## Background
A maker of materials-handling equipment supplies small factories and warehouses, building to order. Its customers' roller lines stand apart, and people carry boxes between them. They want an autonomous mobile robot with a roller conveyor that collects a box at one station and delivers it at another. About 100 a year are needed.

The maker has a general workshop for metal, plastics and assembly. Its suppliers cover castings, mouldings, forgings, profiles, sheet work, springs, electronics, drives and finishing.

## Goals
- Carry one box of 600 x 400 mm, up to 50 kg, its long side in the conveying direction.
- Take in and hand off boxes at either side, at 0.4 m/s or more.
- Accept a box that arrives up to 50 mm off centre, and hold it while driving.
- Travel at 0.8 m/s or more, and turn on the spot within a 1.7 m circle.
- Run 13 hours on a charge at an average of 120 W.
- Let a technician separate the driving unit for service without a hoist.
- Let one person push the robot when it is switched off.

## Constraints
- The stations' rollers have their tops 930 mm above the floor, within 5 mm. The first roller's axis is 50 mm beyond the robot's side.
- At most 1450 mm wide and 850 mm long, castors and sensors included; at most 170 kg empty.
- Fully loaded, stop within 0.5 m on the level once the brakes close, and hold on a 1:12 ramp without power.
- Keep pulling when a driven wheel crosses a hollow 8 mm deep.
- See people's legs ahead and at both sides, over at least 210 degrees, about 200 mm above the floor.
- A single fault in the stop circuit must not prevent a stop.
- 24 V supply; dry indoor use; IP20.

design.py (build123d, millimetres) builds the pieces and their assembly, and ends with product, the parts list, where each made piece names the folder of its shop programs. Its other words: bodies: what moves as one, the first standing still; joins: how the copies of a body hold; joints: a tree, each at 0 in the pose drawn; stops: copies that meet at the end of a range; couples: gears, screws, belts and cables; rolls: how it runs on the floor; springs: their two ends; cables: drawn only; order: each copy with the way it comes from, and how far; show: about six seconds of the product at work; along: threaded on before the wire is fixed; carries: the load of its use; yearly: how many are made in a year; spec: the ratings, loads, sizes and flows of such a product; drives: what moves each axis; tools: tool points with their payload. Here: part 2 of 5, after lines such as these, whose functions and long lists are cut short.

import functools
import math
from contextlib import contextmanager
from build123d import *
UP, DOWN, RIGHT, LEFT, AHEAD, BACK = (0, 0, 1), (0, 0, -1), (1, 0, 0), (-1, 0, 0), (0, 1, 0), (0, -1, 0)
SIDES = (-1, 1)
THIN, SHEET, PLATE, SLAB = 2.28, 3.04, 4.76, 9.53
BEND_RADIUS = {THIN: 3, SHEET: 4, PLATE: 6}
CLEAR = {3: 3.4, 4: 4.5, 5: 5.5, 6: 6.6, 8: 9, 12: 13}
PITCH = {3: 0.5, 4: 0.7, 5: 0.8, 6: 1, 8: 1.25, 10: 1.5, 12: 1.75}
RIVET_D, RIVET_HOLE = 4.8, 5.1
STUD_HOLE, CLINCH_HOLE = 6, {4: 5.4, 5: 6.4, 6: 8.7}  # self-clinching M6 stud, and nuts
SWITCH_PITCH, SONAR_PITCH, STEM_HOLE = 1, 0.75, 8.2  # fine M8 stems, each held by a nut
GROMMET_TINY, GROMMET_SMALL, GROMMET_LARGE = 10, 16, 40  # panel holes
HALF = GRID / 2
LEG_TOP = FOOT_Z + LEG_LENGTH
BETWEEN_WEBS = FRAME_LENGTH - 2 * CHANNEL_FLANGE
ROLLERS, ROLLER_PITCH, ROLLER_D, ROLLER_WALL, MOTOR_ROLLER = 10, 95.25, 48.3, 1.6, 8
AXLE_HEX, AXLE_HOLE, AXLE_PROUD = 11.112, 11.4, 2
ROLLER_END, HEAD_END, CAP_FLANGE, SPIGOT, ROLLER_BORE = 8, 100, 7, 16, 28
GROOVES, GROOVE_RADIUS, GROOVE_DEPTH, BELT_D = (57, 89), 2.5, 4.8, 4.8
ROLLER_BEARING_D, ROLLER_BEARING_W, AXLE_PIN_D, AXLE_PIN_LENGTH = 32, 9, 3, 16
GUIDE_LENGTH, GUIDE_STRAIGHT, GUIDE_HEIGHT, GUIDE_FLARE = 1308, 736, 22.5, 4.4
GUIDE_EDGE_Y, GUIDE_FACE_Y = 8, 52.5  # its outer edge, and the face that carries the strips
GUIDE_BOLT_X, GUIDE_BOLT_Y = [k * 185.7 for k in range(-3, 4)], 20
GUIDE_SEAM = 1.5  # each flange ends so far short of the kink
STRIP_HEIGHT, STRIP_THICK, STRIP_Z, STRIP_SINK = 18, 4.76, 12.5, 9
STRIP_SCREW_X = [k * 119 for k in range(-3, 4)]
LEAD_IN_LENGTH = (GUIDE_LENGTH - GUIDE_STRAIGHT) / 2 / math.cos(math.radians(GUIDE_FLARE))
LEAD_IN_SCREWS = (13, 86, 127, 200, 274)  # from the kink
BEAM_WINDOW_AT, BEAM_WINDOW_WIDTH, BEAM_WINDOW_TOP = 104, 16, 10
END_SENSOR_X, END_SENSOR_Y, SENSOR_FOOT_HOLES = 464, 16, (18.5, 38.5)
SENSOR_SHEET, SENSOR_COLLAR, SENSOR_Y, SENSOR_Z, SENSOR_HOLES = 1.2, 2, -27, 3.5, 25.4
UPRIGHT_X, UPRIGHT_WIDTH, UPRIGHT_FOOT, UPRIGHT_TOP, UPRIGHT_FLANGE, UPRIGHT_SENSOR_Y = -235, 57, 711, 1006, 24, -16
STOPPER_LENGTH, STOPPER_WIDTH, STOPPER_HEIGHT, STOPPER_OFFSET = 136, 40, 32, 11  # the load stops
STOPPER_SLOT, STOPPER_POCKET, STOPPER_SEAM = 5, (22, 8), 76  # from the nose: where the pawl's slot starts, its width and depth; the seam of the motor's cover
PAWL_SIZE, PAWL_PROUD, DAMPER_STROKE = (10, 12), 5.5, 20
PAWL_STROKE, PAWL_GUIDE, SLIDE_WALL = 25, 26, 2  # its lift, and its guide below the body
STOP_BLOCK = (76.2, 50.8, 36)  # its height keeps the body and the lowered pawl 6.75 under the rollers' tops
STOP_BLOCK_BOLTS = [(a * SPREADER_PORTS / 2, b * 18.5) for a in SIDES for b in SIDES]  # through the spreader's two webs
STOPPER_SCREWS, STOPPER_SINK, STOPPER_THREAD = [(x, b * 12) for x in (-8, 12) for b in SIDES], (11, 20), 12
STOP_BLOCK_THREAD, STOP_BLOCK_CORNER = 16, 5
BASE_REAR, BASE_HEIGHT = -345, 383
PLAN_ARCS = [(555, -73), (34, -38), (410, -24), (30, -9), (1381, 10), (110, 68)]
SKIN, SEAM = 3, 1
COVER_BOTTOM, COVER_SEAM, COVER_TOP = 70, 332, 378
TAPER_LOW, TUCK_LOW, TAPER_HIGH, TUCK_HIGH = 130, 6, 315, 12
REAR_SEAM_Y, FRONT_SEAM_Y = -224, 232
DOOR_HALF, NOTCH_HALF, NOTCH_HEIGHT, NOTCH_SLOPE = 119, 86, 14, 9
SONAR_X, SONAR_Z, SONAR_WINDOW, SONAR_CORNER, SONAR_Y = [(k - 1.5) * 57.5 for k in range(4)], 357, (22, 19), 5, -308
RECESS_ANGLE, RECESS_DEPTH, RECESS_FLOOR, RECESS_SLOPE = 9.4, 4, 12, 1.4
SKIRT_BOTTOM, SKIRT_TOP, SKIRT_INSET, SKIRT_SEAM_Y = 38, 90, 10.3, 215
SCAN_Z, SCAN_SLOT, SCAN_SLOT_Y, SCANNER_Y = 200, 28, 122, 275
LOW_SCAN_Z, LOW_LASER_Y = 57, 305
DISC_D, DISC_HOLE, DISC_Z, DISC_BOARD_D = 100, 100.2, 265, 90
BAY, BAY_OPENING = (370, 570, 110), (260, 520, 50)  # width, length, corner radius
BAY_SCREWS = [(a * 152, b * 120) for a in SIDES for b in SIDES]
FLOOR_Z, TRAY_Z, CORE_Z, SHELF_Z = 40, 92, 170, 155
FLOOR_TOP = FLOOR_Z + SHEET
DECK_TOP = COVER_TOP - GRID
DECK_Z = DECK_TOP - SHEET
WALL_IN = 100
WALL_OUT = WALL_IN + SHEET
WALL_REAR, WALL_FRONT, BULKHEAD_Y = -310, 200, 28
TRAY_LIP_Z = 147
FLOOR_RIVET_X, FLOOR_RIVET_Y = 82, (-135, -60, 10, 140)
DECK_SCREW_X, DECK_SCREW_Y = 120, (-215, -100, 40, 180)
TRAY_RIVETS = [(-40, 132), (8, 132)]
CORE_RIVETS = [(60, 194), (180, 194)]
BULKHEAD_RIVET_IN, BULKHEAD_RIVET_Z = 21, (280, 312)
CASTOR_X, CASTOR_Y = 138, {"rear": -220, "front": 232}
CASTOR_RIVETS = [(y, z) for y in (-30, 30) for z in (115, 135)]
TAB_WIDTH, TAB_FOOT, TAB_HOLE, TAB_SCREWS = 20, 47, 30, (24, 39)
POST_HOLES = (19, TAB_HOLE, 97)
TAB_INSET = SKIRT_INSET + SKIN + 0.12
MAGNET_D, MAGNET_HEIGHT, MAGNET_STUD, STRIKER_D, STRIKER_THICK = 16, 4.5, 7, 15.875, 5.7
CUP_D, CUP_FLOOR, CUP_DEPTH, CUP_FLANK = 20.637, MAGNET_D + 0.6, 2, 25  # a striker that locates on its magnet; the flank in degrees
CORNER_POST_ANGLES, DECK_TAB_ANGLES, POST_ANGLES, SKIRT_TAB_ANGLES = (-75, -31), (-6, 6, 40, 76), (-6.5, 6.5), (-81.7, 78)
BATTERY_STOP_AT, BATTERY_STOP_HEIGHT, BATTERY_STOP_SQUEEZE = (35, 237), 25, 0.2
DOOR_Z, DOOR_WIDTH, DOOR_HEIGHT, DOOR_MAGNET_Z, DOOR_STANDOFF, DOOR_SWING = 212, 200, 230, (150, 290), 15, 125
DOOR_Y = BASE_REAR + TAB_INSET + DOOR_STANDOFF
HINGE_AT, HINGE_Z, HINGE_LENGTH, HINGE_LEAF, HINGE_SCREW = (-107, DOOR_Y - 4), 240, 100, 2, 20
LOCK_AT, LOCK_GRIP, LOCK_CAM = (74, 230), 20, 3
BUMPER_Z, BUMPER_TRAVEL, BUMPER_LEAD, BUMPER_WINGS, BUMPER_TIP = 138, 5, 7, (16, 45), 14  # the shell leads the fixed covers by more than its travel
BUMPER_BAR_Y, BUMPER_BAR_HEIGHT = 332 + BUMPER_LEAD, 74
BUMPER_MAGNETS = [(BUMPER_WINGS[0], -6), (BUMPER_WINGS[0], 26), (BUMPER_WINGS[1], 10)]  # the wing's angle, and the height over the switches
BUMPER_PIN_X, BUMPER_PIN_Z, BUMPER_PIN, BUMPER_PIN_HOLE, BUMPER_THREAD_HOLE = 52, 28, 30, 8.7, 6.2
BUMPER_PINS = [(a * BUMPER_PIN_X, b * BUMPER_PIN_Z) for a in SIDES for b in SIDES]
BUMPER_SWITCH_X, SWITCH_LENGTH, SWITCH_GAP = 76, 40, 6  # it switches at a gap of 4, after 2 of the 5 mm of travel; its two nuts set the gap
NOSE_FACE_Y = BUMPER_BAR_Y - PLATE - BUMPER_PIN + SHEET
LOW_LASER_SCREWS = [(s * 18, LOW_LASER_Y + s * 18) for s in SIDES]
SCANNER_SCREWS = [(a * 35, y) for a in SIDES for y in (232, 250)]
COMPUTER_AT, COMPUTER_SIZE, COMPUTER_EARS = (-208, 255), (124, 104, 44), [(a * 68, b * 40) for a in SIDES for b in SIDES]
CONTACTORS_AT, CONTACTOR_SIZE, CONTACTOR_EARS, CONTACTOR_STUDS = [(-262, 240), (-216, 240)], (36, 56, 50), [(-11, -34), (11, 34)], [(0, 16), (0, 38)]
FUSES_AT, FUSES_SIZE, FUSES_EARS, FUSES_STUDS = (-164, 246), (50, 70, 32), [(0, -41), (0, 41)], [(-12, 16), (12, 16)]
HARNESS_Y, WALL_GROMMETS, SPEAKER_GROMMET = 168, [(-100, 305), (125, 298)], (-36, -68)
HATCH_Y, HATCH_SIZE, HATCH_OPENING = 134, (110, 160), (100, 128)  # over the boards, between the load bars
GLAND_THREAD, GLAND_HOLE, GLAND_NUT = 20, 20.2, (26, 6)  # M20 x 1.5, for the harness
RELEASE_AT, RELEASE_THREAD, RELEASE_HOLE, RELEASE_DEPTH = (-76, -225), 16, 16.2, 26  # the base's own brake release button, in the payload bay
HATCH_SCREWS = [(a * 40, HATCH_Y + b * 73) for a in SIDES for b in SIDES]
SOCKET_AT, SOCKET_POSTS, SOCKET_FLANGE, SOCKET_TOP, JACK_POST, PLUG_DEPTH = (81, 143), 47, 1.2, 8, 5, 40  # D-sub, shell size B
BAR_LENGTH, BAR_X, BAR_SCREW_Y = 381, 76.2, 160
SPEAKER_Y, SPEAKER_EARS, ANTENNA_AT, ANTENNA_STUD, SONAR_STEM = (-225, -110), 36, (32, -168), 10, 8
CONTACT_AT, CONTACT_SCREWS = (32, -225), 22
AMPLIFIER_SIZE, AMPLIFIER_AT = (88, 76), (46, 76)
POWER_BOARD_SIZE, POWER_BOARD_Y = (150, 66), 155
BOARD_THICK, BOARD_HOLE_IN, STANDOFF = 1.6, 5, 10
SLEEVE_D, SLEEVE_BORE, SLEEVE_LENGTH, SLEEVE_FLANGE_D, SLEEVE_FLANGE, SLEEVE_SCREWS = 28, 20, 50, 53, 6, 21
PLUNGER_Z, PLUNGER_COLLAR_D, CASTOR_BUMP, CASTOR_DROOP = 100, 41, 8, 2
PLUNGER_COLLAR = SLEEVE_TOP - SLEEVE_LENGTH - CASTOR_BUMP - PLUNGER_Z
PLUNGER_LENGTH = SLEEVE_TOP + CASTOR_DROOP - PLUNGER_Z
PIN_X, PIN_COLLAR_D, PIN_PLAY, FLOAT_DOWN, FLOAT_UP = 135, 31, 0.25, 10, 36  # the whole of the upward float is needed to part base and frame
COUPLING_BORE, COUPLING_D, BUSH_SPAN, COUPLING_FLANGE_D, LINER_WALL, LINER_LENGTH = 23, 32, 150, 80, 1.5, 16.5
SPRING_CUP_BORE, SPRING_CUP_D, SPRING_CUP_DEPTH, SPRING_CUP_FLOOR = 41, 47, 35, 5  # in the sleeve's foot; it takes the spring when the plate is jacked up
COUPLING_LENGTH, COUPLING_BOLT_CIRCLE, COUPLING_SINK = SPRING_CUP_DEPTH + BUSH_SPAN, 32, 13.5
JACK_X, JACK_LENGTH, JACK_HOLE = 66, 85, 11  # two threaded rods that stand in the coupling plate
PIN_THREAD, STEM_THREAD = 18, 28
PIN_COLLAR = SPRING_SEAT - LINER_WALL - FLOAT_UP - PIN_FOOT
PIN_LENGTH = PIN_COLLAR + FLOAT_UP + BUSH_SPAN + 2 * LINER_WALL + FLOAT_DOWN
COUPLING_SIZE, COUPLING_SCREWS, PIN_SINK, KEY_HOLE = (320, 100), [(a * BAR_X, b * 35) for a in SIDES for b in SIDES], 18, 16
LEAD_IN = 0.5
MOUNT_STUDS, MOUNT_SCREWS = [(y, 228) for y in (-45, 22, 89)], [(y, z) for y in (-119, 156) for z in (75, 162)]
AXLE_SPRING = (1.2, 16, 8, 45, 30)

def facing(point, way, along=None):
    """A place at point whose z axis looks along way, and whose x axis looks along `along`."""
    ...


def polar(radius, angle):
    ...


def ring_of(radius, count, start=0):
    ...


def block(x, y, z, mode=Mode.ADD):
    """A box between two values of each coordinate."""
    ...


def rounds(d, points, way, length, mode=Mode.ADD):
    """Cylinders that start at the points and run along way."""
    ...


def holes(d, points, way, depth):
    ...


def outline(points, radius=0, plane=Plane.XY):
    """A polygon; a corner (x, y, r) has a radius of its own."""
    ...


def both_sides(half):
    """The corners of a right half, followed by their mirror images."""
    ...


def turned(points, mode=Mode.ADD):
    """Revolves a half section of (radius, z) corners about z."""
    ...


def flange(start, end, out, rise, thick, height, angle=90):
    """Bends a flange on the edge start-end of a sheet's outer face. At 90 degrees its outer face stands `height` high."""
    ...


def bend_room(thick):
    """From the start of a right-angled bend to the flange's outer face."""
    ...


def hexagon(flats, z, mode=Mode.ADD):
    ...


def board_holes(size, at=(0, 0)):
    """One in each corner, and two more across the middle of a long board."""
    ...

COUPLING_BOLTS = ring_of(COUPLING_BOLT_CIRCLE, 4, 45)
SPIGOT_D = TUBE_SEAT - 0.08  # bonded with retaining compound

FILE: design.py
def roller_end(flange_length):
    """A plug for the tube, with a bearing seat in its outer face (z = 0)."""
    seat, end = ROLLER_BEARING_D / 2 - 0.01, flange_length + SPIGOT
    turned([(seat + 0.5, 0), (ROLLER_D / 2 - 1, 0), (ROLLER_D / 2, 1), (ROLLER_D / 2, flange_length), (SPIGOT_D / 2, flange_length), (SPIGOT_D / 2, end - 1), (SPIGOT_D / 2 - 1, end),
            (ROLLER_BORE / 2, end), (ROLLER_BORE / 2, ROLLER_BEARING_W), (seat, ROLLER_BEARING_W), (seat, 0.5)])


def belt_grooves(start):
    centre = ROLLER_D / 2 - GROOVE_DEPTH + GROOVE_RADIUS
    with BuildSketch(Plane.XZ) as grooves:
        with Locations(*[(centre + 3, z - start) for z in GROOVES]):
            SlotCenterToCenter(6, 2 * GROOVE_RADIUS)
    revolve(grooves.sketch, Axis.Z, mode=Mode.SUBTRACT)


def make_roller_head():
    with BuildPart() as head:
        roller_end(HEAD_END - ROLLER_END)
        belt_grooves(ROLLER_END)
    return head.part


def make_roller_cap():
    with BuildPart() as cap:
        roller_end(CAP_FLANGE)
    return cap.part


AXLE_OUT = SHEET + AXLE_PROUD
AXLE_LENGTH = BETWEEN_WEBS + 2 * AXLE_OUT
AXLE_SPRING_Z = AXLE_LENGTH - AXLE_OUT - ROLLER_END - ROLLER_BEARING_W - AXLE_SPRING[-1]
AXLE_PIN_Z = (AXLE_OUT + ROLLER_END + ROLLER_BEARING_W + AXLE_PIN_D / 2, AXLE_SPRING_Z - AXLE_PIN_D / 2)


def make_roller_axle():
    """One pin stops on the rear bearing, the other carries a spring; pressed in at the rear, the axle lets the roller out."""
    with BuildPart() as axle:
        hexagon(AXLE_HEX, (0, AXLE_LENGTH))
        turned([(0, 0), (5, 0), (7, 2), (7, AXLE_LENGTH - 2), (5, AXLE_LENGTH), (0, AXLE_LENGTH)], Mode.INTERSECT)
        holes(AXLE_PIN_D, [(0, -AXLE_HEX / 2, z) for z in AXLE_PIN_Z], AHEAD, AXLE_HEX)
    return axle.part


def make_roller_bearing_inner():
    """Its long nose reaches to the channel's web."""
    with BuildPart() as ring:
        rounds(19, [(0, 0, 0.5 - ROLLER_END)], UP, ROLLER_END - 0.5 + ROLLER_BEARING_W)
        hexagon(AXLE_HEX + 0.1, (-ROLLER_END, ROLLER_BEARING_W), Mode.SUBTRACT)
    return ring.part


def make_motor_roller_shell():
    far, r = BETWEEN_WEBS - ROLLER_END, ROLLER_D / 2
    with BuildPart() as shell:
        turned([(9.6, ROLLER_END), (r - 1, ROLLER_END), (r, ROLLER_END + 1), (r, far - CAP_FLANGE), (r - ROLLER_WALL, far - CAP_FLANGE), (r - ROLLER_WALL, HEAD_END), (17, HEAD_END), (17, 18), (9.6, 18)])
        belt_grooves(0)
    return shell.part


def make_motor_roller_cap():
    far, r = BETWEEN_WEBS - ROLLER_END, ROLLER_D / 2
    with BuildPart() as cap:
        turned([(9.6, far), (r - 1, far), (r, far - 1), (r, far - CAP_FLANGE), (r - ROLLER_WALL, far - CAP_FLANGE), (r - ROLLER_WALL, far - 22), (9.6, far - 22)])
    return cap.part


def make_motor_roller_drive():
    """The fixed axle with the brushless motor and the planetary gear; the lead leaves through its near end."""
    end = BETWEEN_WEBS - 0.5
    with BuildPart() as drive:
        turned([(0, 0.5), (9.5, 0.5), (9.5, 108), (20, 108), (20, 215), (18, 215), (18, 220), (21.5, 220), (21.5, 280), (6, 280), (6, end - 35), (9.5, end - 35), (9.5, end), (0, end)])
        hexagon(AXLE_HEX, (-AXLE_OUT, AXLE_LENGTH - AXLE_OUT))
        holes(6, [(0, 0, -AXLE_OUT)], UP, 20)
    return drive.part


def make_belt():
    with BuildPart() as belt:
        r = ROLLER_D / 2 - GROOVE_DEPTH + BELT_D / 2
        with BuildLine() as path:
            Line((0, -r), (ROLLER_PITCH, -r))
            ThreePointArc((ROLLER_PITCH, -r), (ROLLER_PITCH + r, 0), (ROLLER_PITCH, r))
            Line((ROLLER_PITCH, r), (0, r))
            ThreePointArc((0, r), (-r, 0), (0, -r))
        with BuildSketch(Plane(origin=(0, -r, 0), z_dir=RIGHT)):
            Circle(BELT_D / 2)
        sweep(path=path.wire())
    return belt.part


def lead_in_point(side, along, z=0.0):
    """A point on the flared face of the rear guide rail, so far from its kink."""
    p = polar(along, -GUIDE_FLARE)
    return Vector(side * (GUIDE_STRAIGHT / 2 + p.X), GUIDE_FACE_Y + p.Y, z)


def lead_in_normal(side):
    p = polar(1, 90 - GUIDE_FLARE)
    return Vector(side * p.X, p.Y)


def make_guide_rail():
    room, kink = bend_room(THIN), GUIDE_STRAIGHT / 2 - GUIDE_SEAM
    edge = lambda s, along: lead_in_point(s, along) - lead_in_normal(s) * room
    inner, tip = edge(1, GUIDE_SEAM), edge(1, LEAD_IN_LENGTH)
    with BuildPart() as rail:
        extrude(outline(both_sides([(tip.X, GUIDE_EDGE_Y, 3), (tip.X, tip.Y), (inner.X, inner.Y), (kink, GUIDE_FACE_Y - room)])), THIN, dir=UP)
        flange((-kink, GUIDE_FACE_Y - room, 0), (kink, GUIDE_FACE_Y - room, 0), AHEAD, UP, THIN, GUIDE_HEIGHT)
        holes(4, [(x, GUIDE_FACE_Y, STRIP_Z) for x in STRIP_SCREW_X], BACK, THIN)
        for s in SIDES:
            normal = lead_in_normal(s)
            flange(edge(s, GUIDE_SEAM), edge(s, LEAD_IN_LENGTH), normal, UP, THIN, GUIDE_HEIGHT)
            holes(4, [lead_in_point(s, d, STRIP_Z) for d in LEAD_IN_SCREWS], -normal, THIN)
            with Locations(facing(lead_in_point(s, BEAM_WINDOW_AT), UP, normal)):  # window for the light barrier
                Box(2 * room + 6, BEAM_WINDOW_WIDTH, 2 * BEAM_WINDOW_TOP, mode=Mode.SUBTRACT)
        holes(CLEAR[6], [(x, GUIDE_BOLT_Y, 0) for x in GUIDE_BOLT_X], UP, THIN)
        holes(CLEAR[3], [(s * (END_SENSOR_X - d), END_SENSOR_Y, 0) for s in SIDES for d in SENSOR_FOOT_HOLES], UP, THIN)
    return rail.part


def wear_strip(start, end, screws):
    block((start, end), (-STRIP_HEIGHT / 2, STRIP_HEIGHT / 2), (0, STRIP_THICK))
    with Locations(*[(x, 0, STRIP_THICK) for x in screws]):
        CounterSinkHole(CLEAR[4] / 2, STRIP_SINK / 2, counter_sink_angle=90)


def make_guide_strip():
    with BuildPart() as strip:
        wear_strip(0.5 - GUIDE_STRAIGHT / 2, GUIDE_STRAIGHT / 2 - 0.5, STRIP_SCREW_X)
    return strip.part


def make_lead_in_strip(hand):
    """It runs from the kink along x times hand; y is up."""
    with BuildPart() as strip:
        wear_strip(hand * 0.5, hand * LEAD_IN_LENGTH, [hand * d for d in LEAD_IN_SCREWS])
        block([hand * (BEAM_WINDOW_AT + s * BEAM_WINDOW_WIDTH / 2) for s in SIDES], (-STRIP_HEIGHT, BEAM_WINDOW_TOP - STRIP_Z), (0, STRIP_THICK), Mode.SUBTRACT)
    return strip.part


def make_upright():
    x, room, high = UPRIGHT_WIDTH / 2, bend_room(PLATE), UPRIGHT_TOP - UPRIGHT_FOOT
    with BuildPart() as upright:
        extrude(outline(both_sides([(x, 0, 2), (x, high - room)]), plane=Plane.XZ), PLATE, dir=BACK)
        flange((-x, 0, high - room), (x, 0, high - room), UP, BACK, PLATE, UPRIGHT_FLANGE)
        holes(CLEAR[8], [(0, 0, LEG_TOP + s * HALF - UPRIGHT_FOOT) for s in SIDES], BACK, PLATE)
        holes(3, [(d - x, UPRIGHT_SENSOR_Y, high) for d in SENSOR_FOOT_HOLES], DOWN, PLATE)
    return upright.part


def make_sensor_bracket(hand):
    """The foot lies on z = 0, the sensor on the side x times hand."""
    with BuildPart() as bracket:
        block((0, -hand * 46), (-7.5, 7.5), (0, SENSOR_SHEET))
        extrude(outline([(7.5, 0), (7.5, 28, 3), (-38, 28, 3), (-38, -30, 3), (-17, -30, 3), (-17, 0)], plane=Plane.YZ), SENSOR_SHEET, dir=(hand, 0, 0))
        holes(CLEAR[3], [(-hand * d, 0, 0) for d in SENSOR_FOOT_HOLES], UP, SENSOR_SHEET)
        collars = [(-hand * SENSOR_COLLAR, SENSOR_Y + 6, SENSOR_Z + s * SENSOR_HOLES / 2) for s in SIDES]
        rounds(4.6, collars, (hand, 0, 0), SENSOR_COLLAR)
        holes(3, collars, (hand, 0, 0), SENSOR_COLLAR + SENSOR_SHEET)
        holes(5, [(0, -8, 18), (0, -28, -22)], (hand, 0, 0), SENSOR_SHEET)
    return bracket.part


def make_photo_sensor():
    """It looks along +y; two M3 holes 25.4 apart."""
    with BuildPart() as sensor:
        Box(10.8, 20, 31)
        chamfer(sensor.edges().filter_by(Axis.X).group_by(Axis.Z)[-1].sort_by(Axis.Y)[0], 3)
        holes(3.2, [(-5.4, 6, s * SENSOR_HOLES / 2) for s in SIDES], RIGHT, 10.8)
        rounds(7, [(0, 10, 0)], AHEAD, 0.6)
        rounds(7, [(0, -5, -15.5)], DOWN, 6)
    return sensor.part


STOPPER_PORT_Z = (8, 24)
STOPPER_END = STOPPER_OFFSET + STOPPER_LENGTH / 2
STOPPER_NOSE = STOPPER_END - STOPPER_LENGTH
PAWL_X = (STOPPER_NOSE + STOPPER_SLOT, STOPPER_NOSE + STOPPER_SLOT + PAWL_SIZE[0])  # with the damper run out
PAWL_FOOT, SLIDE_TOP = 3 - PAWL_GUIDE, STOPPER_HEIGHT - STOPPER_POCKET[1] - SLIDE_WALL
GUIDE_END = PAWL_X[1] + DAMPER_STROKE + 2 * SLIDE_WALL
DAMPER_POSE = {"left": 0, "right": DAMPER_STROKE}


def stop_block_notch():
    """The room for the pawl's guide; it is open toward the rollers."""
    mouth, end, y = -STOP_BLOCK[0] / 2 - 2 * STOP_BLOCK_CORNER, GUIDE_END + 2, STOPPER_POCKET[0] / 2 + 1.5
    return outline([(mouth, -y), (end, -y), (end, y), (mouth, y)], STOP_BLOCK_CORNER)


def make_stop_bracket():
    """A solid block between the spreader and the load stop; all its screws go in from below."""
    length, width, height = STOP_BLOCK
    with BuildPart() as bracket:
        block((-length / 2, length / 2), (-width / 2, width / 2), (0, height))
        extrude(stop_block_notch(), height, dir=UP, mode=Mode.SUBTRACT)
        holes(6, STOP_BLOCK_BOLTS, UP, STOP_BLOCK_THREAD)
        holes(CLEAR[6], STOPPER_SCREWS, UP, height)
        holes(STOPPER_SINK[0], STOPPER_SCREWS, UP, STOPPER_SINK[1])
    return bracket.part


def make_stop_body():
    """Its nose points toward the rollers. In it a slide runs against the damper, and carries the pawl along a slot."""
    nose, y, (width, depth), pawl = STOPPER_NOSE, STOPPER_WIDTH / 2, STOPPER_POCKET, PAWL_SIZE[1] / 2 + 0.2
    start, end, seam = PAWL_X[0] - 0.2, PAWL_X[1] + DAMPER_STROKE + 0.2, STOPPER_NOSE + STOPPER_SEAM
    with BuildPart() as body:
        extrude(outline([(nose, -y, 12), (STOPPER_END, -y, 2), (STOPPER_END, y, 2), (nose, y, 12)]), STOPPER_HEIGHT, dir=UP)
        block((PAWL_X[0] - 2 * SLIDE_WALL, GUIDE_END), (-width / 2, width / 2), (-PAWL_GUIDE, 0))
        extrude(outline([(start, -width / 2, 4), (end, -width / 2), (end, width / 2), (start, width / 2, 4)], plane=Plane.XY.offset(STOPPER_HEIGHT)), depth, dir=DOWN, mode=Mode.SUBTRACT)
        block((start, end), (-pawl, pawl), (PAWL_FOOT, STOPPER_HEIGHT), Mode.SUBTRACT)
        block((PAWL_X[0] - SLIDE_WALL, GUIDE_END - SLIDE_WALL), (-pawl - SLIDE_WALL, pawl + SLIDE_WALL), (PAWL_FOOT - 1, SLIDE_TOP + 0.1), Mode.SUBTRACT)
        block((seam, seam + 0.8), (-y, y), (STOPPER_HEIGHT - 0.6, STOPPER_HEIGHT), Mode.SUBTRACT)
        for s in SIDES:
            block((seam, seam + 0.8), (s * (y - 0.6), s * y), (0, STOPPER_HEIGHT), Mode.SUBTRACT)
            holes(3, [(seam - 6, s * y, STOPPER_HEIGHT - 5)], (0, -s, 0), 0.6)  # the damper's setting screw
        holes(6, STOPPER_SCREWS, UP, STOPPER_THREAD)
    return body.part


def make_stop_slide():
    y = PAWL_SIZE[1] / 2 + 0.1
    with BuildPart() as slide:
        block((PAWL_X[0] - SLIDE_WALL, PAWL_X[1] + SLIDE_WALL), (-y - SLIDE_WALL, y + SLIDE_WALL), (PAWL_FOOT - 1, SLIDE_TOP))
        block((PAWL_X[0] - 0.1, PAWL_X[1] + 0.1), (-y, y), (PAWL_FOOT, SLIDE_TOP), Mode.SUBTRACT)
    return slide.part


def make_stop_pawl():
    """Lowered, with the damper run out; its upright face meets the load."""
    top = STOPPER_HEIGHT
    with BuildPart() as pawl:
        extrude(outline([(PAWL_X[0], PAWL_FOOT), (PAWL_X[1], PAWL_FOOT), (PAWL_X[1], top - 5), (PAWL_X[0] + 4, top, 2), (PAWL_X[0], top, 1.5)], plane=Plane.XZ), PAWL_SIZE[1] / 2, both=True)
    return pawl.part


def make_stop_socket():
    with BuildPart() as socket:
        hexagon(12, (0, 4))
        turned([(0, 4), (5, 4), (5, 7), (6.5, 8), (6.5, 16), (0, 16)])
    return socket.part


def make_stop_plug():
    with BuildPart() as plug:
        turned([(0, 0), (6, 0), (6, 15, 2), (0, 15)])
    return plug.part


# ============================================================ Base: skin

@functools.cache
def plan_arcs():
    """The base's plan as tangent arcs: centre, radius, and the angles at which the skin faces at its ends."""
    right, point, start = [], Vector(0, BASE_REAR), -90
    for radius, end in PLAN_ARCS:
        centre = point - polar(radius, start)
        right.append((centre, radius, start, end))
        point, start = centre + polar(radius, end), end
    radius = point.X / math.cos(math.radians(start))
    front = (point - polar(radius, start), radius, start, 180 - start)
    rear = (*right[0][:2], -180 - right[0][3], right[0][3])
    return [rear, *right[1:], front, *[(Vector(-c.X, c.Y), r, 180 - b, 180 - a) for c, r, a, b in right[:0:-1]]]


def skin_point(angle, inset, z=0.0):
    """The point inside the plan where the skin faces along angle."""
    centre, radius, _, _ = next(arc for arc in plan_arcs() if arc[2] <= angle <= arc[3])
    return centre + polar(radius - inset, angle) + Vector(0, 0, z)


def plan_wire(inset, z):
    return Wire([Edge.make_three_point_arc(*[c + polar(r - inset, t) + Vector(0, 0, z) for t in (a, (a + b) / 2, b)]) for c, r, a, b in plan_arcs()])


def tuck(z):
    """How far the skin leans in toward its lower and upper edges."""
    return TUCK_LOW * (max(TAPER_LOW - z, 0) / (TAPER_LOW - COVER_BOTTOM)) ** 2 + TUCK_HIGH * (max(z - TAPER_HIGH, 0) / (COVER_TOP - TAPER_HIGH)) ** 2


@functools.cache
def hull(inset):
    """The smooth body from which all covers are cut, so far inside the outer skin."""
    return Solid.make_loft([plan_wire(inset + tuck(z), z) for z in range(50, 396, 15)])


def bumper_body(inset):
    return Pos(0, BUMPER_LEAD, 0) * hull(inset)


def bumper_point(angle, z=0.0):
    """Where a magnet stands behind the bumper's shell."""
    return skin_point(angle, TAB_INSET, z) + Vector(0, BUMPER_LEAD)


@functools.cache
def skirt_body(inset):
    return Solid.extrude(Face(plan_wire(SKIRT_INSET + inset, 0)), Vector(0, 0, 130))


def cover(x, y, z, body=hull):
    """The part of the skin that lies in a box."""
    add(body(0))
    block(x, y, z, Mode.INTERSECT)
    add(body(SKIN), mode=Mode.SUBTRACT)


@functools.cache
def sonar_recess(deeper):
    """The dished strip round the sonar windows; it follows the rear arc."""
    centre, radius, _, _ = plan_arcs()[0]
    lean = math.degrees(math.atan(tuck(SONAR_Z + 0.5) - tuck(SONAR_Z - 0.5)))
    floor, low, high = RECESS_FLOOR + deeper / 3, -RECESS_DEPTH - deeper, 2
    half = [(floor, low), (floor + RECESS_SLOPE * (high - low), high)]
    middle = Pos(0, -radius + tuck(SONAR_Z), SONAR_Z) * Rot(X=90 - lean) * Rot(Z=90)
    with BuildPart() as recess:
        revolve(Rot(Z=-RECESS_ANGLE) * middle * outline(both_sides(half), plane=Plane.XZ), Axis.Z, 2 * RECESS_ANGLE)
        for s in SIDES:
            end = Rot(Z=s * RECESS_ANGLE) * middle * Rot(Z=90 + s * 90)
            revolve(end * outline([(0, low), *half, (0, high)], plane=Plane.XZ), Axis.Z.located(end), 180)
    return Pos(centre) * recess.part


def make_sonar_band():
    with BuildPart() as band:
        add(hull(0))
        block((-300, 300), (-400, REAR_SEAM_Y - SEAM / 2), (COVER_SEAM + SEAM / 2, COVER_TOP), Mode.INTERSECT)
        add(sonar_recess(0), mode=Mode.SUBTRACT)
        add(hull(SKIN) - sonar_recess(SKIN), mode=Mode.SUBTRACT)
        with BuildSketch(Plane.XZ.offset(300)):
            with Locations(*[(x, SONAR_Z) for x in SONAR_X]):
                RectangleRounded(*SONAR_WINDOW, SONAR_CORNER)
        extrude(amount=60, mode=Mode.SUBTRACT)
    return band.part


DOOR_NOTCH = [(NOTCH_HALF + 2 * NOTCH_SLOPE, COVER_BOTTOM - NOTCH_HEIGHT), (NOTCH_HALF, COVER_BOTTOM + NOTCH_HEIGHT, 6)]


def make_door_skin():
    with BuildPart() as door:
        cover((SEAM / 2 - DOOR_HALF, DOOR_HALF - SEAM / 2), (-400, 0), (COVER_BOTTOM, COVER_SEAM - SEAM / 2))
        extrude(outline(both_sides(DOOR_NOTCH), plane=Plane.XZ.offset(300)), 60, dir=BACK, mode=Mode.SUBTRACT)
    return door.part


def make_corner_cover(side):
    with BuildPart() as corner:
        cover((side * (DOOR_HALF + SEAM / 2), side * 300), (-400, REAR_SEAM_Y - SEAM / 2), (COVER_BOTTOM, COVER_SEAM - SEAM / 2))
    return corner.part


SCAN_NOTCH = [(SCAN_SLOT_Y, SCAN_Z - SCAN_SLOT / 2, 8), (FRONT_SEAM_Y + 15, SCAN_Z - SCAN_SLOT / 2), (FRONT_SEAM_Y + 15, SCAN_Z + SCAN_SLOT / 2), (SCAN_SLOT_Y, SCAN_Z + SCAN_SLOT / 2, 8)]


def make_side_cover(side):
    with BuildPart() as panel:
        cover((0, side * 300), (REAR_SEAM_Y + SEAM / 2, FRONT_SEAM_Y - SEAM / 2), (COVER_BOTTOM, COVER_TOP))
        extrude(outline(SCAN_NOTCH, plane=Plane.YZ), 300, both=True, mode=Mode.SUBTRACT)
        holes(DISC_HOLE, [(0, 0, DISC_Z)], (side, 0, 0), 300)
    return panel.part


def make_front_cover():
    with BuildPart() as front:
        cover((-300, 300), (FRONT_SEAM_Y + SEAM / 2, 400), (SCAN_Z + SCAN_SLOT / 2, COVER_TOP))
    return front.part


def make_bumper_shell():
    with BuildPart() as shell:
        cover((-300, 300), (FRONT_SEAM_Y + BUMPER_LEAD + SEAM, 400), (SKIRT_TOP + 2, SCAN_Z - SCAN_SLOT / 2), bumper_body)
    return shell.part


def skirt_screws(angles, height):
    return [(skin_point(angle, SKIRT_INSET, FLOOR_TOP + height), -polar(1, angle)) for angle in angles]


def skirt_holes(angles, height):
    for at, way in skirt_screws(angles, height):
        holes(CLEAR[4], [at - way], way, SKIN + 2)


def mirrored(angle):
    """The same place on the left side."""
    return (-180 if angle < PLAN_ARCS[0][1] else 180) - angle

def make_rear_skirt():
    with BuildPart() as skirt:
        cover((-300, 300), (-400, -SKIRT_SEAM_Y - SEAM), (SKIRT_BOTTOM, SKIRT_TOP), skirt_body)
        skirt_holes(all_round(SKIRT_TAB_ANGLES[:1]), TAB_HOLE)
    return skirt.part


def make_side_skirt():
    with BuildPart() as skirt:
        cover((0, 300), (-SKIRT_SEAM_Y, SKIRT_SEAM_Y), (SKIRT_BOTTOM, SKIRT_TOP), skirt_body)
        skirt_holes(POST_ANGLES, POST_HOLES[0])
    return skirt.part


LOW_SCAN_SLOT = (136, 16, 6)


def make_front_skirt():
    with BuildPart() as skirt:
        cover((-300, 300), (SKIRT_SEAM_Y + SEAM, 400), (SKIRT_BOTTOM, SKIRT_TOP), skirt_body)
        skirt_holes(all_round(SKIRT_TAB_ANGLES[1:]), TAB_HOLE)
        with BuildSketch(Plane.XZ.offset(-300)):
            with Locations((0, LOW_SCAN_Z)):
                RectangleRounded(*LOW_SCAN_SLOT)
        extrude(amount=-60, mode=Mode.SUBTRACT)
    return skirt.part


@functools.cache
def top_cover_body(inset):
    """The rim round the payload bay, so far inside its upper side."""
    width, length, radius = BAY
    with BuildPart() as rim:
        add(hull(SKIN + 0.2 + inset))
        block((-300, 300), (-400, 400), (DECK_TOP - 12, BASE_HEIGHT - inset), Mode.INTERSECT)
        for z, less in ((DECK_TOP + SKIN - inset, 9), (BASE_HEIGHT + 1, 0)):
            with BuildSketch(Plane.XY.offset(z)):
                RectangleRounded(width + 2 * (inset - less), length + 2 * (inset - less), radius + inset - less)
        loft(ruled=True, mode=Mode.SUBTRACT)
        flat = rim.faces().filter_by(Plane.XY).sort_by(Axis.Z)
        fillet(flat[-1].edges(), 10 - inset)
        fillet(rim.faces().filter_by(Plane.XY).sort_by(Axis.Z)[1].edges(), 8 + inset)
    return rim.part


def make_top_cover():
    with BuildPart() as top:
        add(top_cover_body(0))
        block((-300, 300), (-400, 400), (DECK_TOP, BASE_HEIGHT + 1), Mode.INTERSECT)
        add(top_cover_body(SKIN), mode=Mode.SUBTRACT)
        with BuildSketch(Plane.XY.offset(DECK_TOP - 1)):
            RectangleRounded(*BAY_OPENING)
        extrude(amount=SKIN + 2, mode=Mode.SUBTRACT)
        holes(CLEAR[5], [(x, y, DECK_TOP) for x, y in BAY_SCREWS], UP, SKIN)
        extrude(outline(both_sides(SONAR_NOTCH)), SONAR_NOTCH_TOP, dir=UP, mode=Mode.SUBTRACT)
    return top.part


SONAR_NOTCH, SONAR_NOTCH_TOP = [(116, -352, 5), (116, -306, 5)], COVER_TOP - 2
LENS_DEPTH = 11


def make_light_lens():
    """Its outer face lies on z = 0."""
    seat = DISC_BOARD_D / 2 + 0.1
    with BuildPart() as lens:
        turned([(0, 0), (DISC_D / 2 - 0.5, 0), (DISC_D / 2, -0.5), (DISC_D / 2, -LENS_DEPTH), (seat, -LENS_DEPTH), (seat, BOARD_THICK - LENS_DEPTH), (seat - 2, BOARD_THICK - LENS_DEPTH), (seat - 2, -3), (0, -3)])
    return lens.part


def make_pot_magnet():
    with BuildPart() as magnet:
        turned([(0, -MAGNET_STUD), (2, -MAGNET_STUD), (2, 0), (MAGNET_D / 2, 0), (MAGNET_D / 2, MAGNET_HEIGHT), (0, MAGNET_HEIGHT)])
    return magnet.part


def make_striker():
    with BuildPart() as disc:
        rounds(STRIKER_D, [(0, 0, 0)], UP, STRIKER_THICK)
    return disc.part


def make_striker_cup():
    """Its rim goes over the magnet, and so locates the cover and bears its weight."""
    r, mouth = CUP_D / 2, CUP_FLOOR / 2 + CUP_DEPTH * math.tan(math.radians(CUP_FLANK))
    with BuildPart() as cup:
        turned([(0, 0), (CUP_FLOOR / 2, 0), (mouth, -CUP_DEPTH), (r, -CUP_DEPTH), (r, STRIKER_THICK - 2), (r - 2, STRIKER_THICK), (0, STRIKER_THICK)])
    return cup.part


def make_hex_standoff(d, flats, length, depth):
    r, pitch, edge = d / 2, PITCH[d], 0.08 * flats
    with BuildPart() as standoff:
        turned([(0, 0), (0.59 * flats - edge, 0), (0.59 * flats, edge), (0.59 * flats, length - edge), (0.59 * flats - edge, length), (0, length)])
        with BuildSketch():
            RegularPolygon(flats / 2, 6, major_radius=False, rotation=30)
        extrude(amount=length, mode=Mode.INTERSECT)
        holes(d, [(0, 0, length)], DOWN, depth)
        turned([(0, 0), (r - 0.65 * pitch, 0), (r - 0.65 * pitch, -1.5 * pitch), (r, -1.5 * pitch), (r, 0.6 * pitch - 2 * d), (r - 0.6 * pitch, -2 * d), (0, -2 * d)])
    return standoff.part


def make_cover_tab(heights):
    """An angle whose foot lies on z = 0 and whose face, on x = 0, looks at the skin; tapped M4 throughout."""
    y, room = TAB_WIDTH / 2, bend_room(PLATE)
    with BuildPart() as tab:
        extrude(outline([(-room, -y), (-room, y), (-TAB_FOOT, y, 3), (-TAB_FOOT, -y, 3)]), PLATE, dir=UP)
        flange((-room, -y, 0), (-room, y, 0), RIGHT, UP, PLATE, heights[-1] + 10)
        holes(4, [(-d, 0, 0) for d in TAB_SCREWS], UP, PLATE)
        holes(4, [(0, 0, z) for z in heights], LEFT, PLATE)
    return tab.part


def all_round(angles):
    return [a for angle in angles for a in (angle, mirrored(angle))]


def tab_screws(angles, z):
    return [skin_point(a, TAB_INSET, z) - polar(d, a) for a in all_round(angles) for d in TAB_SCREWS]


# ============================================================ Base: chassis

def side_rivets():
    """Every rivet through a wall, as (y, z)."""
    return (TRAY_RIVETS + CORE_RIVETS + [(at + y, z) for at in CASTOR_Y.values() for y, z in CASTOR_RIVETS]
            + [(y, z) for y in (BULKHEAD_Y + BULKHEAD_RIVET_IN, WALL_FRONT - BULKHEAD_RIVET_IN) for z in BULKHEAD_RIVET_Z])


HINGE_SCREW_Z = [HINGE_Z + s * 35 for s in SIDES]
DOOR_NUTS = [(0, z) for z in DOOR_MAGNET_Z] + [(HINGE_AT[0] + HINGE_SCREW, z) for z in HINGE_SCREW_Z]
LOCK_CAM_Y = DOOR_Y + LOCK_GRIP


def device_screws(side, at, ears):
    """The screws of a device on a wall's outer face, as (y, z)."""
    return [(at[0] + side * along, at[1] + up) for along, up in ears]


def wall_nuts(side):
    """The M4 clinch nuts: for the door's hinge and the computer on the left, for contactors and fuses on the right."""
    if side < 0:
        return [(HINGE_AT[1] + HINGE_SCREW, z) for z in HINGE_SCREW_Z] + device_screws(side, COMPUTER_AT, COMPUTER_EARS)
    return [p for at in CONTACTORS_AT for p in device_screws(side, at, CONTACTOR_EARS)] + device_screws(side, FUSES_AT, FUSES_EARS)


def make_chassis_wall(side):
    """Its front tip is the bumper's end stop."""
    room, wing = bend_room(SHEET), math.radians(BUMPER_WINGS[0])
    tip = BUMPER_BAR_Y - (WALL_OUT - bumper_corners()[0].X) * math.tan(wing) - PLATE / math.cos(wing) - BUMPER_TRAVEL
    low, high, inner, outer = FLOOR_TOP + room, DECK_Z - room, side * WALL_IN, side * WALL_OUT
    feet = [(-150, 26), (121, 160)]
    plate = outline([(WALL_REAR, TRAY_Z - 4, 5), (-165, TRAY_Z - 4, 10), (-150, 70, 10), (-150, low), (26, low), (26, 166, 15), (121, 166, 15), (121, low), (160, low), (160, 70, 10), (175, TRAY_Z - 4, 10),
                     (285, TRAY_Z - 4, 5), (285, BUMPER_Z - 15, 8), (tip, BUMPER_Z - 15, 3), (tip, SHELF_Z + 5, 3), (WALL_FRONT, SHELF_Z + 5, 10),
                     (WALL_FRONT, high), (-260, high), (-260, high - 5), (WALL_REAR, high - 5, 4)], plane=Plane.YZ.offset(inner))
    with BuildPart() as wall:
        extrude(plate, SHEET, dir=(side, 0, 0))
        flange((inner, -260, high), (inner, WALL_FRONT, high), UP, (side, 0, 0), SHEET, 30)
        for a, b in feet:
            flange((outer, a, low), (outer, b, low), DOWN, (-side, 0, 0), SHEET, 31)
        through = lambda d, points: holes(d, [(inner, y, z) for y, z in points], (side, 0, 0), SHEET)
        through(RIVET_HOLE, side_rivets())
        through(STUD_HOLE, MOUNT_STUDS)
        through(CLINCH_HOLE[6], MOUNT_SCREWS)
        through(CLINCH_HOLE[4], wall_nuts(side))
        through(GROMMET_LARGE, WALL_GROMMETS)
        if side > 0:
            block((inner, outer), (LOCK_CAM_Y - 0.3, LOCK_CAM_Y + LOCK_CAM + 1), (LOCK_AT[1] - 10, LOCK_AT[1] + 28), Mode.SUBTRACT)  # slot for the lock's cam
        holes(RIVET_HOLE, [(side * FLOOR_RIVET_X, y, FLOOR_TOP) for y in FLOOR_RIVET_Y], UP, SHEET)
        holes(CLINCH_HOLE[5], [(side * DECK_SCREW_X, y, DECK_Z) for y in DECK_SCREW_Y], DOWN, SHEET)
    return wall.part


def contact_screws():
    return [(a * CONTACT_AT[0], CONTACT_AT[1] + b * CONTACT_SCREWS) for a in SIDES for b in SIDES]


def make_chassis_floor():
    half = [(0, -329), (98, -320), (98, -284), (64, -250), (64, -188), (100, -148), (168, -148), (186, -166), (222, -171), (228, -108), (WALL_OUT, -108),
            (WALL_OUT, 108), (228, 108), (222, 171), (186, 166), (176, 158), (100, 158), (64, 198), (64, 262), (102, 294), (102, 325), (0, 338)]
    with BuildPart() as floor:
        extrude(outline(both_sides(half), 4), SHEET, dir=UP)
        holes(RIVET_HOLE, [(s * FLOOR_RIVET_X, y) for s in SIDES for y in FLOOR_RIVET_Y], UP, SHEET)
        holes(CLEAR[4], contact_screws() + tab_screws(POST_ANGLES + SKIRT_TAB_ANGLES, 0), UP, SHEET)
        holes(14, [(s * CONTACT_AT[0], CONTACT_AT[1]) for s in SIDES], UP, SHEET)
    return floor.part


def tray_between_walls(start, end, height, rivets, z):
    """A floor on z = 0 with a flange up each wall; the rivets are (y, z) on the robot, whose height z the floor has."""
    x = WALL_IN - bend_room(SHEET)
    block((-x, x), (start, end), (0, SHEET))
    for s in SIDES:
        flange((s * x, start, 0), (s * x, end, 0), (s, 0, 0), UP, SHEET, height)
        holes(RIVET_HOLE, [(s * WALL_IN, y, at - z) for y, at in rivets], (-s, 0, 0), SHEET)


def castor_rivets(end):
    return [(CASTOR_Y[end] + y, z) for y, z in CASTOR_RIVETS]


def make_battery_tray():
    with BuildPart() as tray:
        tray_between_walls(WALL_REAR + 6, BULKHEAD_Y - 2, TRAY_LIP_Z - TRAY_Z, TRAY_RIVETS + castor_rivets("rear"), TRAY_Z)
    return tray.part


def core_standoffs():
    return [p for s in SIDES for p in board_holes(AMPLIFIER_SIZE, (s * AMPLIFIER_AT[0], AMPLIFIER_AT[1]))] + board_holes(POWER_BOARD_SIZE, (0, POWER_BOARD_Y))


def make_core_tray():
    with BuildPart() as tray:
        tray_between_walls(BULKHEAD_Y + 5, WALL_FRONT - 6, 35, CORE_RIVETS, CORE_Z)
        sockets = [(s * SOCKET_AT[0], SOCKET_AT[1]) for s in SIDES]
        holes(3, core_standoffs() + [(x, y + s * SOCKET_POSTS / 2) for x, y in sockets for s in SIDES], UP, SHEET)
        with BuildSketch():
            with Locations(*sockets):
                RectangleRounded(11, 40, 2)
        extrude(amount=SHEET, mode=Mode.SUBTRACT)
    return tray.part


JACK_POSTS = [(0, s * SOCKET_POSTS / 2, -SOCKET_FLANGE) for s in SIDES]
PLUG_FACE = -SOCKET_FLANGE - JACK_POST


def make_module_socket():
    """Its flange lies under z = 0, and it opens downward."""
    with BuildPart() as socket:
        block((-6.25, 6.25), (-26.5, 26.5), (-SOCKET_FLANGE, 0))
        block((-5, 5), (-19, 19), (0, SOCKET_TOP))
        block((-4.6, 4.6), (-19.8, 19.8), (PLUG_FACE + 0.2, 0))
        block((-4.1, 4.1), (-19.3, 19.3), (PLUG_FACE, -SOCKET_FLANGE), Mode.SUBTRACT)
        holes(3.1, JACK_POSTS, UP, SOCKET_FLANGE)
    return socket.part


def make_module_plug():
    """With its hood and its two captive jack screws."""
    with BuildPart() as plug:
        extrude(outline(both_sides([(26.5, PLUG_FACE), (26.5, PLUG_FACE - 10), (19.5, PLUG_FACE - 10), (19.5, -PLUG_DEPTH, 2)]), plane=Plane.YZ), 7.5, both=True)
        block((-4, 4), (-19.2, 19.2), (PLUG_FACE, -SOCKET_FLANGE - 0.3))
        rounds(3, [(x, y, PLUG_FACE) for x, y, _ in JACK_POSTS], UP, 3)
        rounds(6, [(x, y, PLUG_FACE - 10) for x, y, _ in JACK_POSTS], DOWN, PLUG_DEPTH - 14)
    return plug.part


def make_bulkhead():
    """Its outer face lies on y = 0, its flanges point along +y."""
    x, low, top = WALL_IN - bend_room(SHEET), BULKHEAD_RIVET_Z[0] - 16, DECK_Z - 9
    with BuildPart() as bulkhead:
        extrude(outline(both_sides([(x - 3, CORE_Z - 30, 5), (x - 3, low - 6), (x, low - 3), (x, top), (83, top, 3), (83, top - 20, 6)]), plane=Plane.XZ), SHEET, dir=AHEAD)
        for s in SIDES:
            flange((s * x, 0, low - 3), (s * x, 0, top), (s, 0, 0), AHEAD, SHEET, 31)
            holes(RIVET_HOLE, [(s * WALL_IN, BULKHEAD_RIVET_IN, z) for z in BULKHEAD_RIVET_Z], (-s, 0, 0), SHEET)
        with BuildSketch(Plane.XZ):
            with Locations((0, 240)):
                SlotOverall(110, 30)
        extrude(amount=-SHEET, mode=Mode.SUBTRACT)
    return bulkhead.part


def make_nose_plate():
    room = bend_room(SHEET)
    front, edge = NOSE_FACE_Y - room, WALL_IN - room
    with BuildPart() as nose:
        tray_between_walls(CASTOR_Y["front"] - 42, CASTOR_Y["front"] + 42, TRAY_LIP_Z - TRAY_Z, castor_rivets("front"), TRAY_Z)
        extrude(outline(both_sides([(edge - 4, CASTOR_Y["front"] + 42), (edge - 4, front), (38, front), (38, front - 4), (33, front - 4), (33, LOW_LASER_Y + 28, 5)])), SHEET, dir=UP)
        for s in SIDES:
            flange((s * 38, front, 0), (s * (edge - 4), front, 0), AHEAD, UP, SHEET, BUMPER_Z + BUMPER_PIN_Z + 11 - TRAY_Z)
            holes(STEM_HOLE, [(s * BUMPER_SWITCH_X, NOSE_FACE_Y, BUMPER_Z - TRAY_Z)], BACK, SHEET)
        holes(BUMPER_PIN_HOLE, [(x, NOSE_FACE_Y, BUMPER_Z + z - TRAY_Z) for x, z in BUMPER_PINS], BACK, SHEET)
        holes(CLEAR[4], LOW_LASER_SCREWS, UP, SHEET)
        holes(GROMMET_SMALL, [(0, LOW_LASER_Y - 45)], UP, SHEET)
    return nose.part


SONAR_RIVETS, SONAR_CABLE_HOLE = [(s * 57.5, SONAR_Y + 17) for s in SIDES], (0, SONAR_Y + 18)
DECK_SCREWS, SPEAKER_SCREWS = [(s * DECK_SCREW_X, y) for s in SIDES for y in DECK_SCREW_Y], [(s * SPEAKER_EARS, y) for s in SIDES for y in SPEAKER_Y]


def make_deck():
    with BuildPart() as deck:
        extrude(Face(plan_wire(TAB_INSET + 1, 0)), SHEET, dir=UP)
        holes(RIVET_HOLE, SONAR_RIVETS, UP, SHEET)
        holes(CLEAR[4], tab_screws(CORNER_POST_ANGLES + DECK_TAB_ANGLES, 0), UP, SHEET)
        holes(CLEAR[8], [(a * BAR_X, b * BAR_SCREW_Y) for a in SIDES for b in SIDES], UP, SHEET)
        holes(CLEAR[5], DECK_SCREWS + SCANNER_SCREWS, UP, SHEET)
        holes(CLINCH_HOLE[5], BAY_SCREWS, UP, SHEET)
        holes(CLINCH_HOLE[4], SPEAKER_SCREWS + HATCH_SCREWS, UP, SHEET)
        holes(CLEAR[6], [(s * ANTENNA_AT[0], ANTENNA_AT[1]) for s in SIDES], UP, SHEET)
        holes(GROMMET_SMALL, [SPEAKER_GROMMET], UP, SHEET)
        holes(GROMMET_TINY, [SONAR_CABLE_HOLE], UP, SHEET)
        holes(RELEASE_HOLE, [RELEASE_AT], UP, SHEET)
        with BuildSketch():
            with Locations((0, HATCH_Y)):
                RectangleRounded(*HATCH_OPENING, 12)
        extrude(amount=SHEET, mode=Mode.SUBTRACT)
    return deck.part


def make_deck_hatch():
    """With its gland slackened it slides up the harness; a hand then reaches every plug on the three boards, and the top module's fuse."""
    with BuildPart() as hatch:
        with BuildSketch():
            with Locations((0, HATCH_Y)):
                RectangleRounded(*HATCH_SIZE, 6)
        extrude(amount=SHEET)
        holes(CLEAR[4] + 0.3, HATCH_SCREWS, UP, SHEET)
        holes(GLAND_HOLE, [(0, HARNESS_Y)], UP, SHEET)
    return hatch.part


def make_release_button():
    r = RELEASE_THREAD / 2
    with BuildPart() as button:
        turned([(0, -RELEASE_DEPTH), (r - 1, -RELEASE_DEPTH), (r - 1, -15), (r, -15), (r, 0), (r + 1, 0), (r + 1, 1), (r, 2), (6.2, 2), (6.2, 1.6), (0, 1.6)])
    return button.part


def make_sonar_bar():
    room = bend_room(THIN)
    with BuildPart() as bar:
        block((-102, 102), (SONAR_Y + room, SONAR_Y + 27), (0, THIN))
        flange((-102, SONAR_Y + room, 0), (102, SONAR_Y + room, 0), BACK, UP, THIN, SONAR_Z + 13 - DECK_TOP)
        holes(RIVET_HOLE, SONAR_RIVETS, UP, THIN)
        holes(GROMMET_TINY, [SONAR_CABLE_HOLE], UP, THIN)
        holes(STEM_HOLE, [(x, SONAR_Y, SONAR_Z - DECK_TOP) for x in SONAR_X], AHEAD, THIN)
    return bar.part


def make_sonar():
    with BuildPart() as sonar:
        turned([(0, -SONAR_STEM), (4, -SONAR_STEM), (4, 0), (14, 0), (14, 10, 1), (11, 10), (11, 9), (0, 9)])
    return sonar.part


def make_castor_bracket():
    """It lies against the wall on x = 0."""
    room, top, x = bend_room(PLATE), SHELF_Z + PLATE, CASTOR_X - WALL_OUT
    with BuildPart() as bracket:
        extrude(outline([(room, -42), (x + 30, -42, 25), (x + 30, 42, 25), (room, 42)], plane=Plane.XY.offset(SHELF_Z)), PLATE, dir=UP)
        flange((room, -42, top), (room, 42, top), LEFT, DOWN, PLATE, top - 105)
        holes(RIVET_HOLE, [(0, y, z) for y, z in CASTOR_RIVETS], RIGHT, PLATE)
        holes(SLEEVE_D + 0.4, [(x, 0, SHELF_Z)], UP, PLATE)
        holes(5, [Vector(x, 0, SHELF_Z) + p for p in ring_of(SLEEVE_SCREWS, 3)], UP, PLATE)
    return bracket.part


def flanged_sleeve(bore, d, flange_d, length):
    """The flange's free face lies on z = 0."""
    inner, r = bore / 2, d / 2
    turned([(inner + 0.5, 0), (flange_d / 2, 0), (flange_d / 2, -SLEEVE_FLANGE), (r, -SLEEVE_FLANGE), (r, 1 - length), (r - 1, -length), (inner + 0.5, -length), (inner, 0.5 - length), (inner, -0.5)])


def make_sleeve():
    with BuildPart() as sleeve:
        flanged_sleeve(SLEEVE_BORE, SLEEVE_D, SLEEVE_FLANGE_D, SLEEVE_LENGTH)
        holes(CLEAR[5], ring_of(SLEEVE_SCREWS, 3), DOWN, SLEEVE_FLANGE)
    return sleeve.part


def make_coupling_sleeve():
    """The flange's free face lies on z = 0; the spring and the lower bush sit on the floor of its cup."""
    bore, r, cup, wall, floor = COUPLING_BORE / 2, COUPLING_D / 2, SPRING_CUP_BORE / 2, SPRING_CUP_D / 2, -SPRING_CUP_DEPTH
    step, end = floor - SPRING_CUP_FLOOR, -COUPLING_LENGTH
    with BuildPart() as sleeve:
        turned([(cup + 1, 0), (COUPLING_FLANGE_D / 2, 0), (COUPLING_FLANGE_D / 2, -SLEEVE_FLANGE), (wall, -SLEEVE_FLANGE), (wall, step + 1), (wall - 1, step), (r, step), (r, end + 1), (r - 1, end),
                (bore + LEAD_IN, end), (bore, end + LEAD_IN), (bore, floor - LEAD_IN), (bore + LEAD_IN, floor), (cup, floor), (cup, -1)])
        with Locations(*COUPLING_BOLTS):
            CounterSinkHole(CLEAR[6] / 2, COUPLING_SINK / 2, SLEEVE_FLANGE, counter_sink_angle=90)
    return sleeve.part


def make_coupling_bush():
    """It is sold oversize, and takes its size from the bore."""
    bore, r, end = SLEEVE_BORE / 2, COUPLING_BORE / 2 + 0.02, LINER_WALL - LINER_LENGTH
    with BuildPart() as bush:
        turned([(bore, LINER_WALL), (15, LINER_WALL), (15, 0), (r, 0), (r, end + 0.6), (r - 0.2, end), (bore, end)])
    return bush.part


def collared_pin(collar_d, collar, shank_d, length, foot_thread, foot_depth, top_depth):
    r = shank_d / 2
    turned([(0, 0), (collar_d / 2 - 0.5, 0), (collar_d / 2, 0.5), (collar_d / 2, collar), (r, collar), (r, length - 1), (r - 1, length), (0, length)])
    holes(foot_thread, [(0, 0, 0)], UP, foot_depth)
    holes(8, [(0, 0, length)], DOWN, top_depth)


def make_castor_plunger():
    with BuildPart() as plunger:
        collared_pin(PLUNGER_COLLAR_D, PLUNGER_COLLAR, SLEEVE_BORE - 0.15, PLUNGER_LENGTH, 10, STEM_THREAD, PIN_THREAD)
    return plunger.part


def make_coupling_pin():
    with BuildPart() as pin:
        collared_pin(PIN_COLLAR_D, PIN_COLLAR, SLEEVE_BORE - PIN_PLAY, PIN_LENGTH, 8, PIN_THREAD, PIN_THREAD)
    return pin.part


def make_coupling_plate():
    with BuildPart() as plate:
        with BuildSketch():
            RectangleRounded(*COUPLING_SIZE, 15)
            SlotOverall(100, 50, mode=Mode.SUBTRACT)
        extrude(amount=SLAB)
        holes(CLEAR[8], COUPLING_SCREWS, UP, SLAB)
        holes(8, [(s * JACK_X, 0) for s in SIDES], UP, SLAB)
        with Locations(*[facing((s * PIN_X, 0, 0), DOWN) for s in SIDES]):
            CounterSinkHole(CLEAR[8] / 2, PIN_SINK / 2, counter_sink_angle=90)
    return plate.part


def make_battery_door():
    """Its outer face lies on z = SHEET; y is up."""
    with BuildPart() as door:
        with BuildSketch():
            RectangleRounded(DOOR_WIDTH, DOOR_HEIGHT, 5)
        extrude(amount=SHEET)
        with BuildSketch():
            with Locations((LOCK_AT[0], LOCK_AT[1] - DOOR_Z)):  # cut-out of a 19 mm cam lock
                Circle(9.6)
                Rectangle(20, 16.2, mode=Mode.INTERSECT)
        extrude(amount=SHEET, mode=Mode.SUBTRACT)
        holes(CLINCH_HOLE[4], [(x, z - DOOR_Z) for x, z in DOOR_NUTS], UP, SHEET)
        holes(CLEAR[8], [(s * BATTERY_STOP_AT[0], BATTERY_STOP_AT[1] - DOOR_Z) for s in SIDES], UP, SHEET)
    return door.part


def make_battery_stop_stud():
    with BuildPart() as stud:
        turned([(0, -2), (19, -2), (19, 0), (4, 0), (4, 22.2), (3.2, 23), (0, 23)])
    return stud.part


def make_battery_stop_pad():
    with BuildPart() as pad:
        turned([(0, -BATTERY_STOP_HEIGHT), (16.8, -BATTERY_STOP_HEIGHT, 2.4), (20, 0), (19, 0), (19, -2), (0, -2)])
    return pad.part


def make_hinge_leaf(moving):
    """A leaf of the corner hinge, about its pin: the fixed one lies on the wall, the moving one on the door."""
    face, half = DOOR_Y - HINGE_AT[1], HINGE_LENGTH / 2
    with BuildPart() as leaf:
        if moving:
            block((5, 28), (face - HINGE_LEAF, face), (-half, half))
            rounds(8, [(0, 0, -19.8)], UP, 39.6)
            block((0, 5), (face - HINGE_LEAF, face), (-19.8, 19.8))
            holes(CLEAR[4], [(HINGE_SCREW, face, z - HINGE_Z) for z in HINGE_SCREW_Z], BACK, HINGE_LEAF)
            holes(4.1, [(0, 0, -half)], UP, HINGE_LENGTH)
        else:
            wall = -WALL_OUT - HINGE_AT[0]
            block((wall - HINGE_LEAF, wall), (5, 28), (-half, half))
            holes(CLEAR[4], [(wall, HINGE_SCREW, z - HINGE_Z) for z in HINGE_SCREW_Z], LEFT, HINGE_LEAF)
            for s in SIDES:
                rounds(8, [(0, 0, s * 20)], (0, 0, s), half - 20)
                block((wall - HINGE_LEAF, wall), (0, 5), (s * 20, s * half))
            rounds(4, [(0, 0, -half)], UP, HINGE_LENGTH)
    return leaf.part


def make_lock_barrel():
    with BuildPart() as barrel:
        turned([(6.1, 3), (11.5, 3, 1.5), (11.5, 0), (9.5, 0), (9.5, -16), (6.1, -16)])
        for s in SIDES:
            block((-10, 10), (s * 8, s * 10), (-16, 0), Mode.SUBTRACT)
    return barrel.part


def make_lock_plug():
    with BuildPart() as plug:
        turned([(0, 3.2), (6, 3.2), (6, -16.2), (7.5, -16.2), (7.5, -LOCK_GRIP), (0, -LOCK_GRIP)])
        block((-3, 3), (-3, 3), (0.2 - LOCK_GRIP - LOCK_CAM, -LOCK_GRIP))
        holes(4, [(0, 0, -LOCK_GRIP - LOCK_CAM)], UP, 8 + LOCK_CAM)
        block((-1, 1), (-4, 4), (-6, 3.2), Mode.SUBTRACT)
    return plug.part


def make_lock_cam():
    with BuildPart() as cam:
        extrude(outline([(-8, -8, 7), (35, -8, 5), (35, 8, 5), (-8, 8, 7)]), LOCK_CAM, dir=DOWN)
        block((-3.05, 3.05), (-3.05, 3.05), (-LOCK_CAM, 0), Mode.SUBTRACT)
    return cam.part


def bumper_corners():
    """The right half of the bar's front face: its two kinks and its tip. Each wing lies along the shell at its magnets."""
    a, b = BUMPER_WINGS
    first, second = [bumper_point(90 - angle) for angle in BUMPER_WINGS]
    return [first - polar((BUMPER_BAR_Y - first.Y) / math.sin(math.radians(a)), -a),
            first + polar((second - first).dot(polar(1, 90 - b)) / math.sin(math.radians(b - a)), -a), second + polar(BUMPER_TIP, -b)]


def make_bumper_bar():
    """Its ends are bent back twice, to carry the shell's corners."""
    (a, b), front = BUMPER_WINGS, bumper_corners()
    back = [p - polar(PLATE / math.cos(math.radians(v - u) / 2), 90 - (u + v) / 2) for p, (u, v) in zip(front, ((0, a), (a, b), (b, b)))]
    rounded = lambda corners, r: [(p.X, p.Y, r) for p in corners[:2]] + [(corners[2].X, corners[2].Y)]
    with BuildPart() as bar:
        extrude(outline(both_sides(rounded(front, bend_room(PLATE)) + rounded(back, BEND_RADIUS[PLATE])[::-1]), plane=Plane.XY), BUMPER_BAR_HEIGHT / 2, both=True)
        for s in SIDES:
            for angle, z in BUMPER_MAGNETS:
                holes(4, [bumper_point(90 - s * angle, z)], -polar(1, 90 - s * angle), PLATE)
        holes(BUMPER_THREAD_HOLE, [(x, BUMPER_BAR_Y, z) for x, z in BUMPER_PINS], BACK, PLATE)
    return bar.part


def make_shoulder_screw():
    with BuildPart() as screw:
        turned([(0, -11), (3, -11), (3, 0), (4, 0), (4, BUMPER_PIN), (6.5, BUMPER_PIN), (6.5, BUMPER_PIN + 5.5), (0, BUMPER_PIN + 5.5)])
        hexagon(4, (BUMPER_PIN + 2.2, BUMPER_PIN + 5.5), Mode.SUBTRACT)
    return screw.part
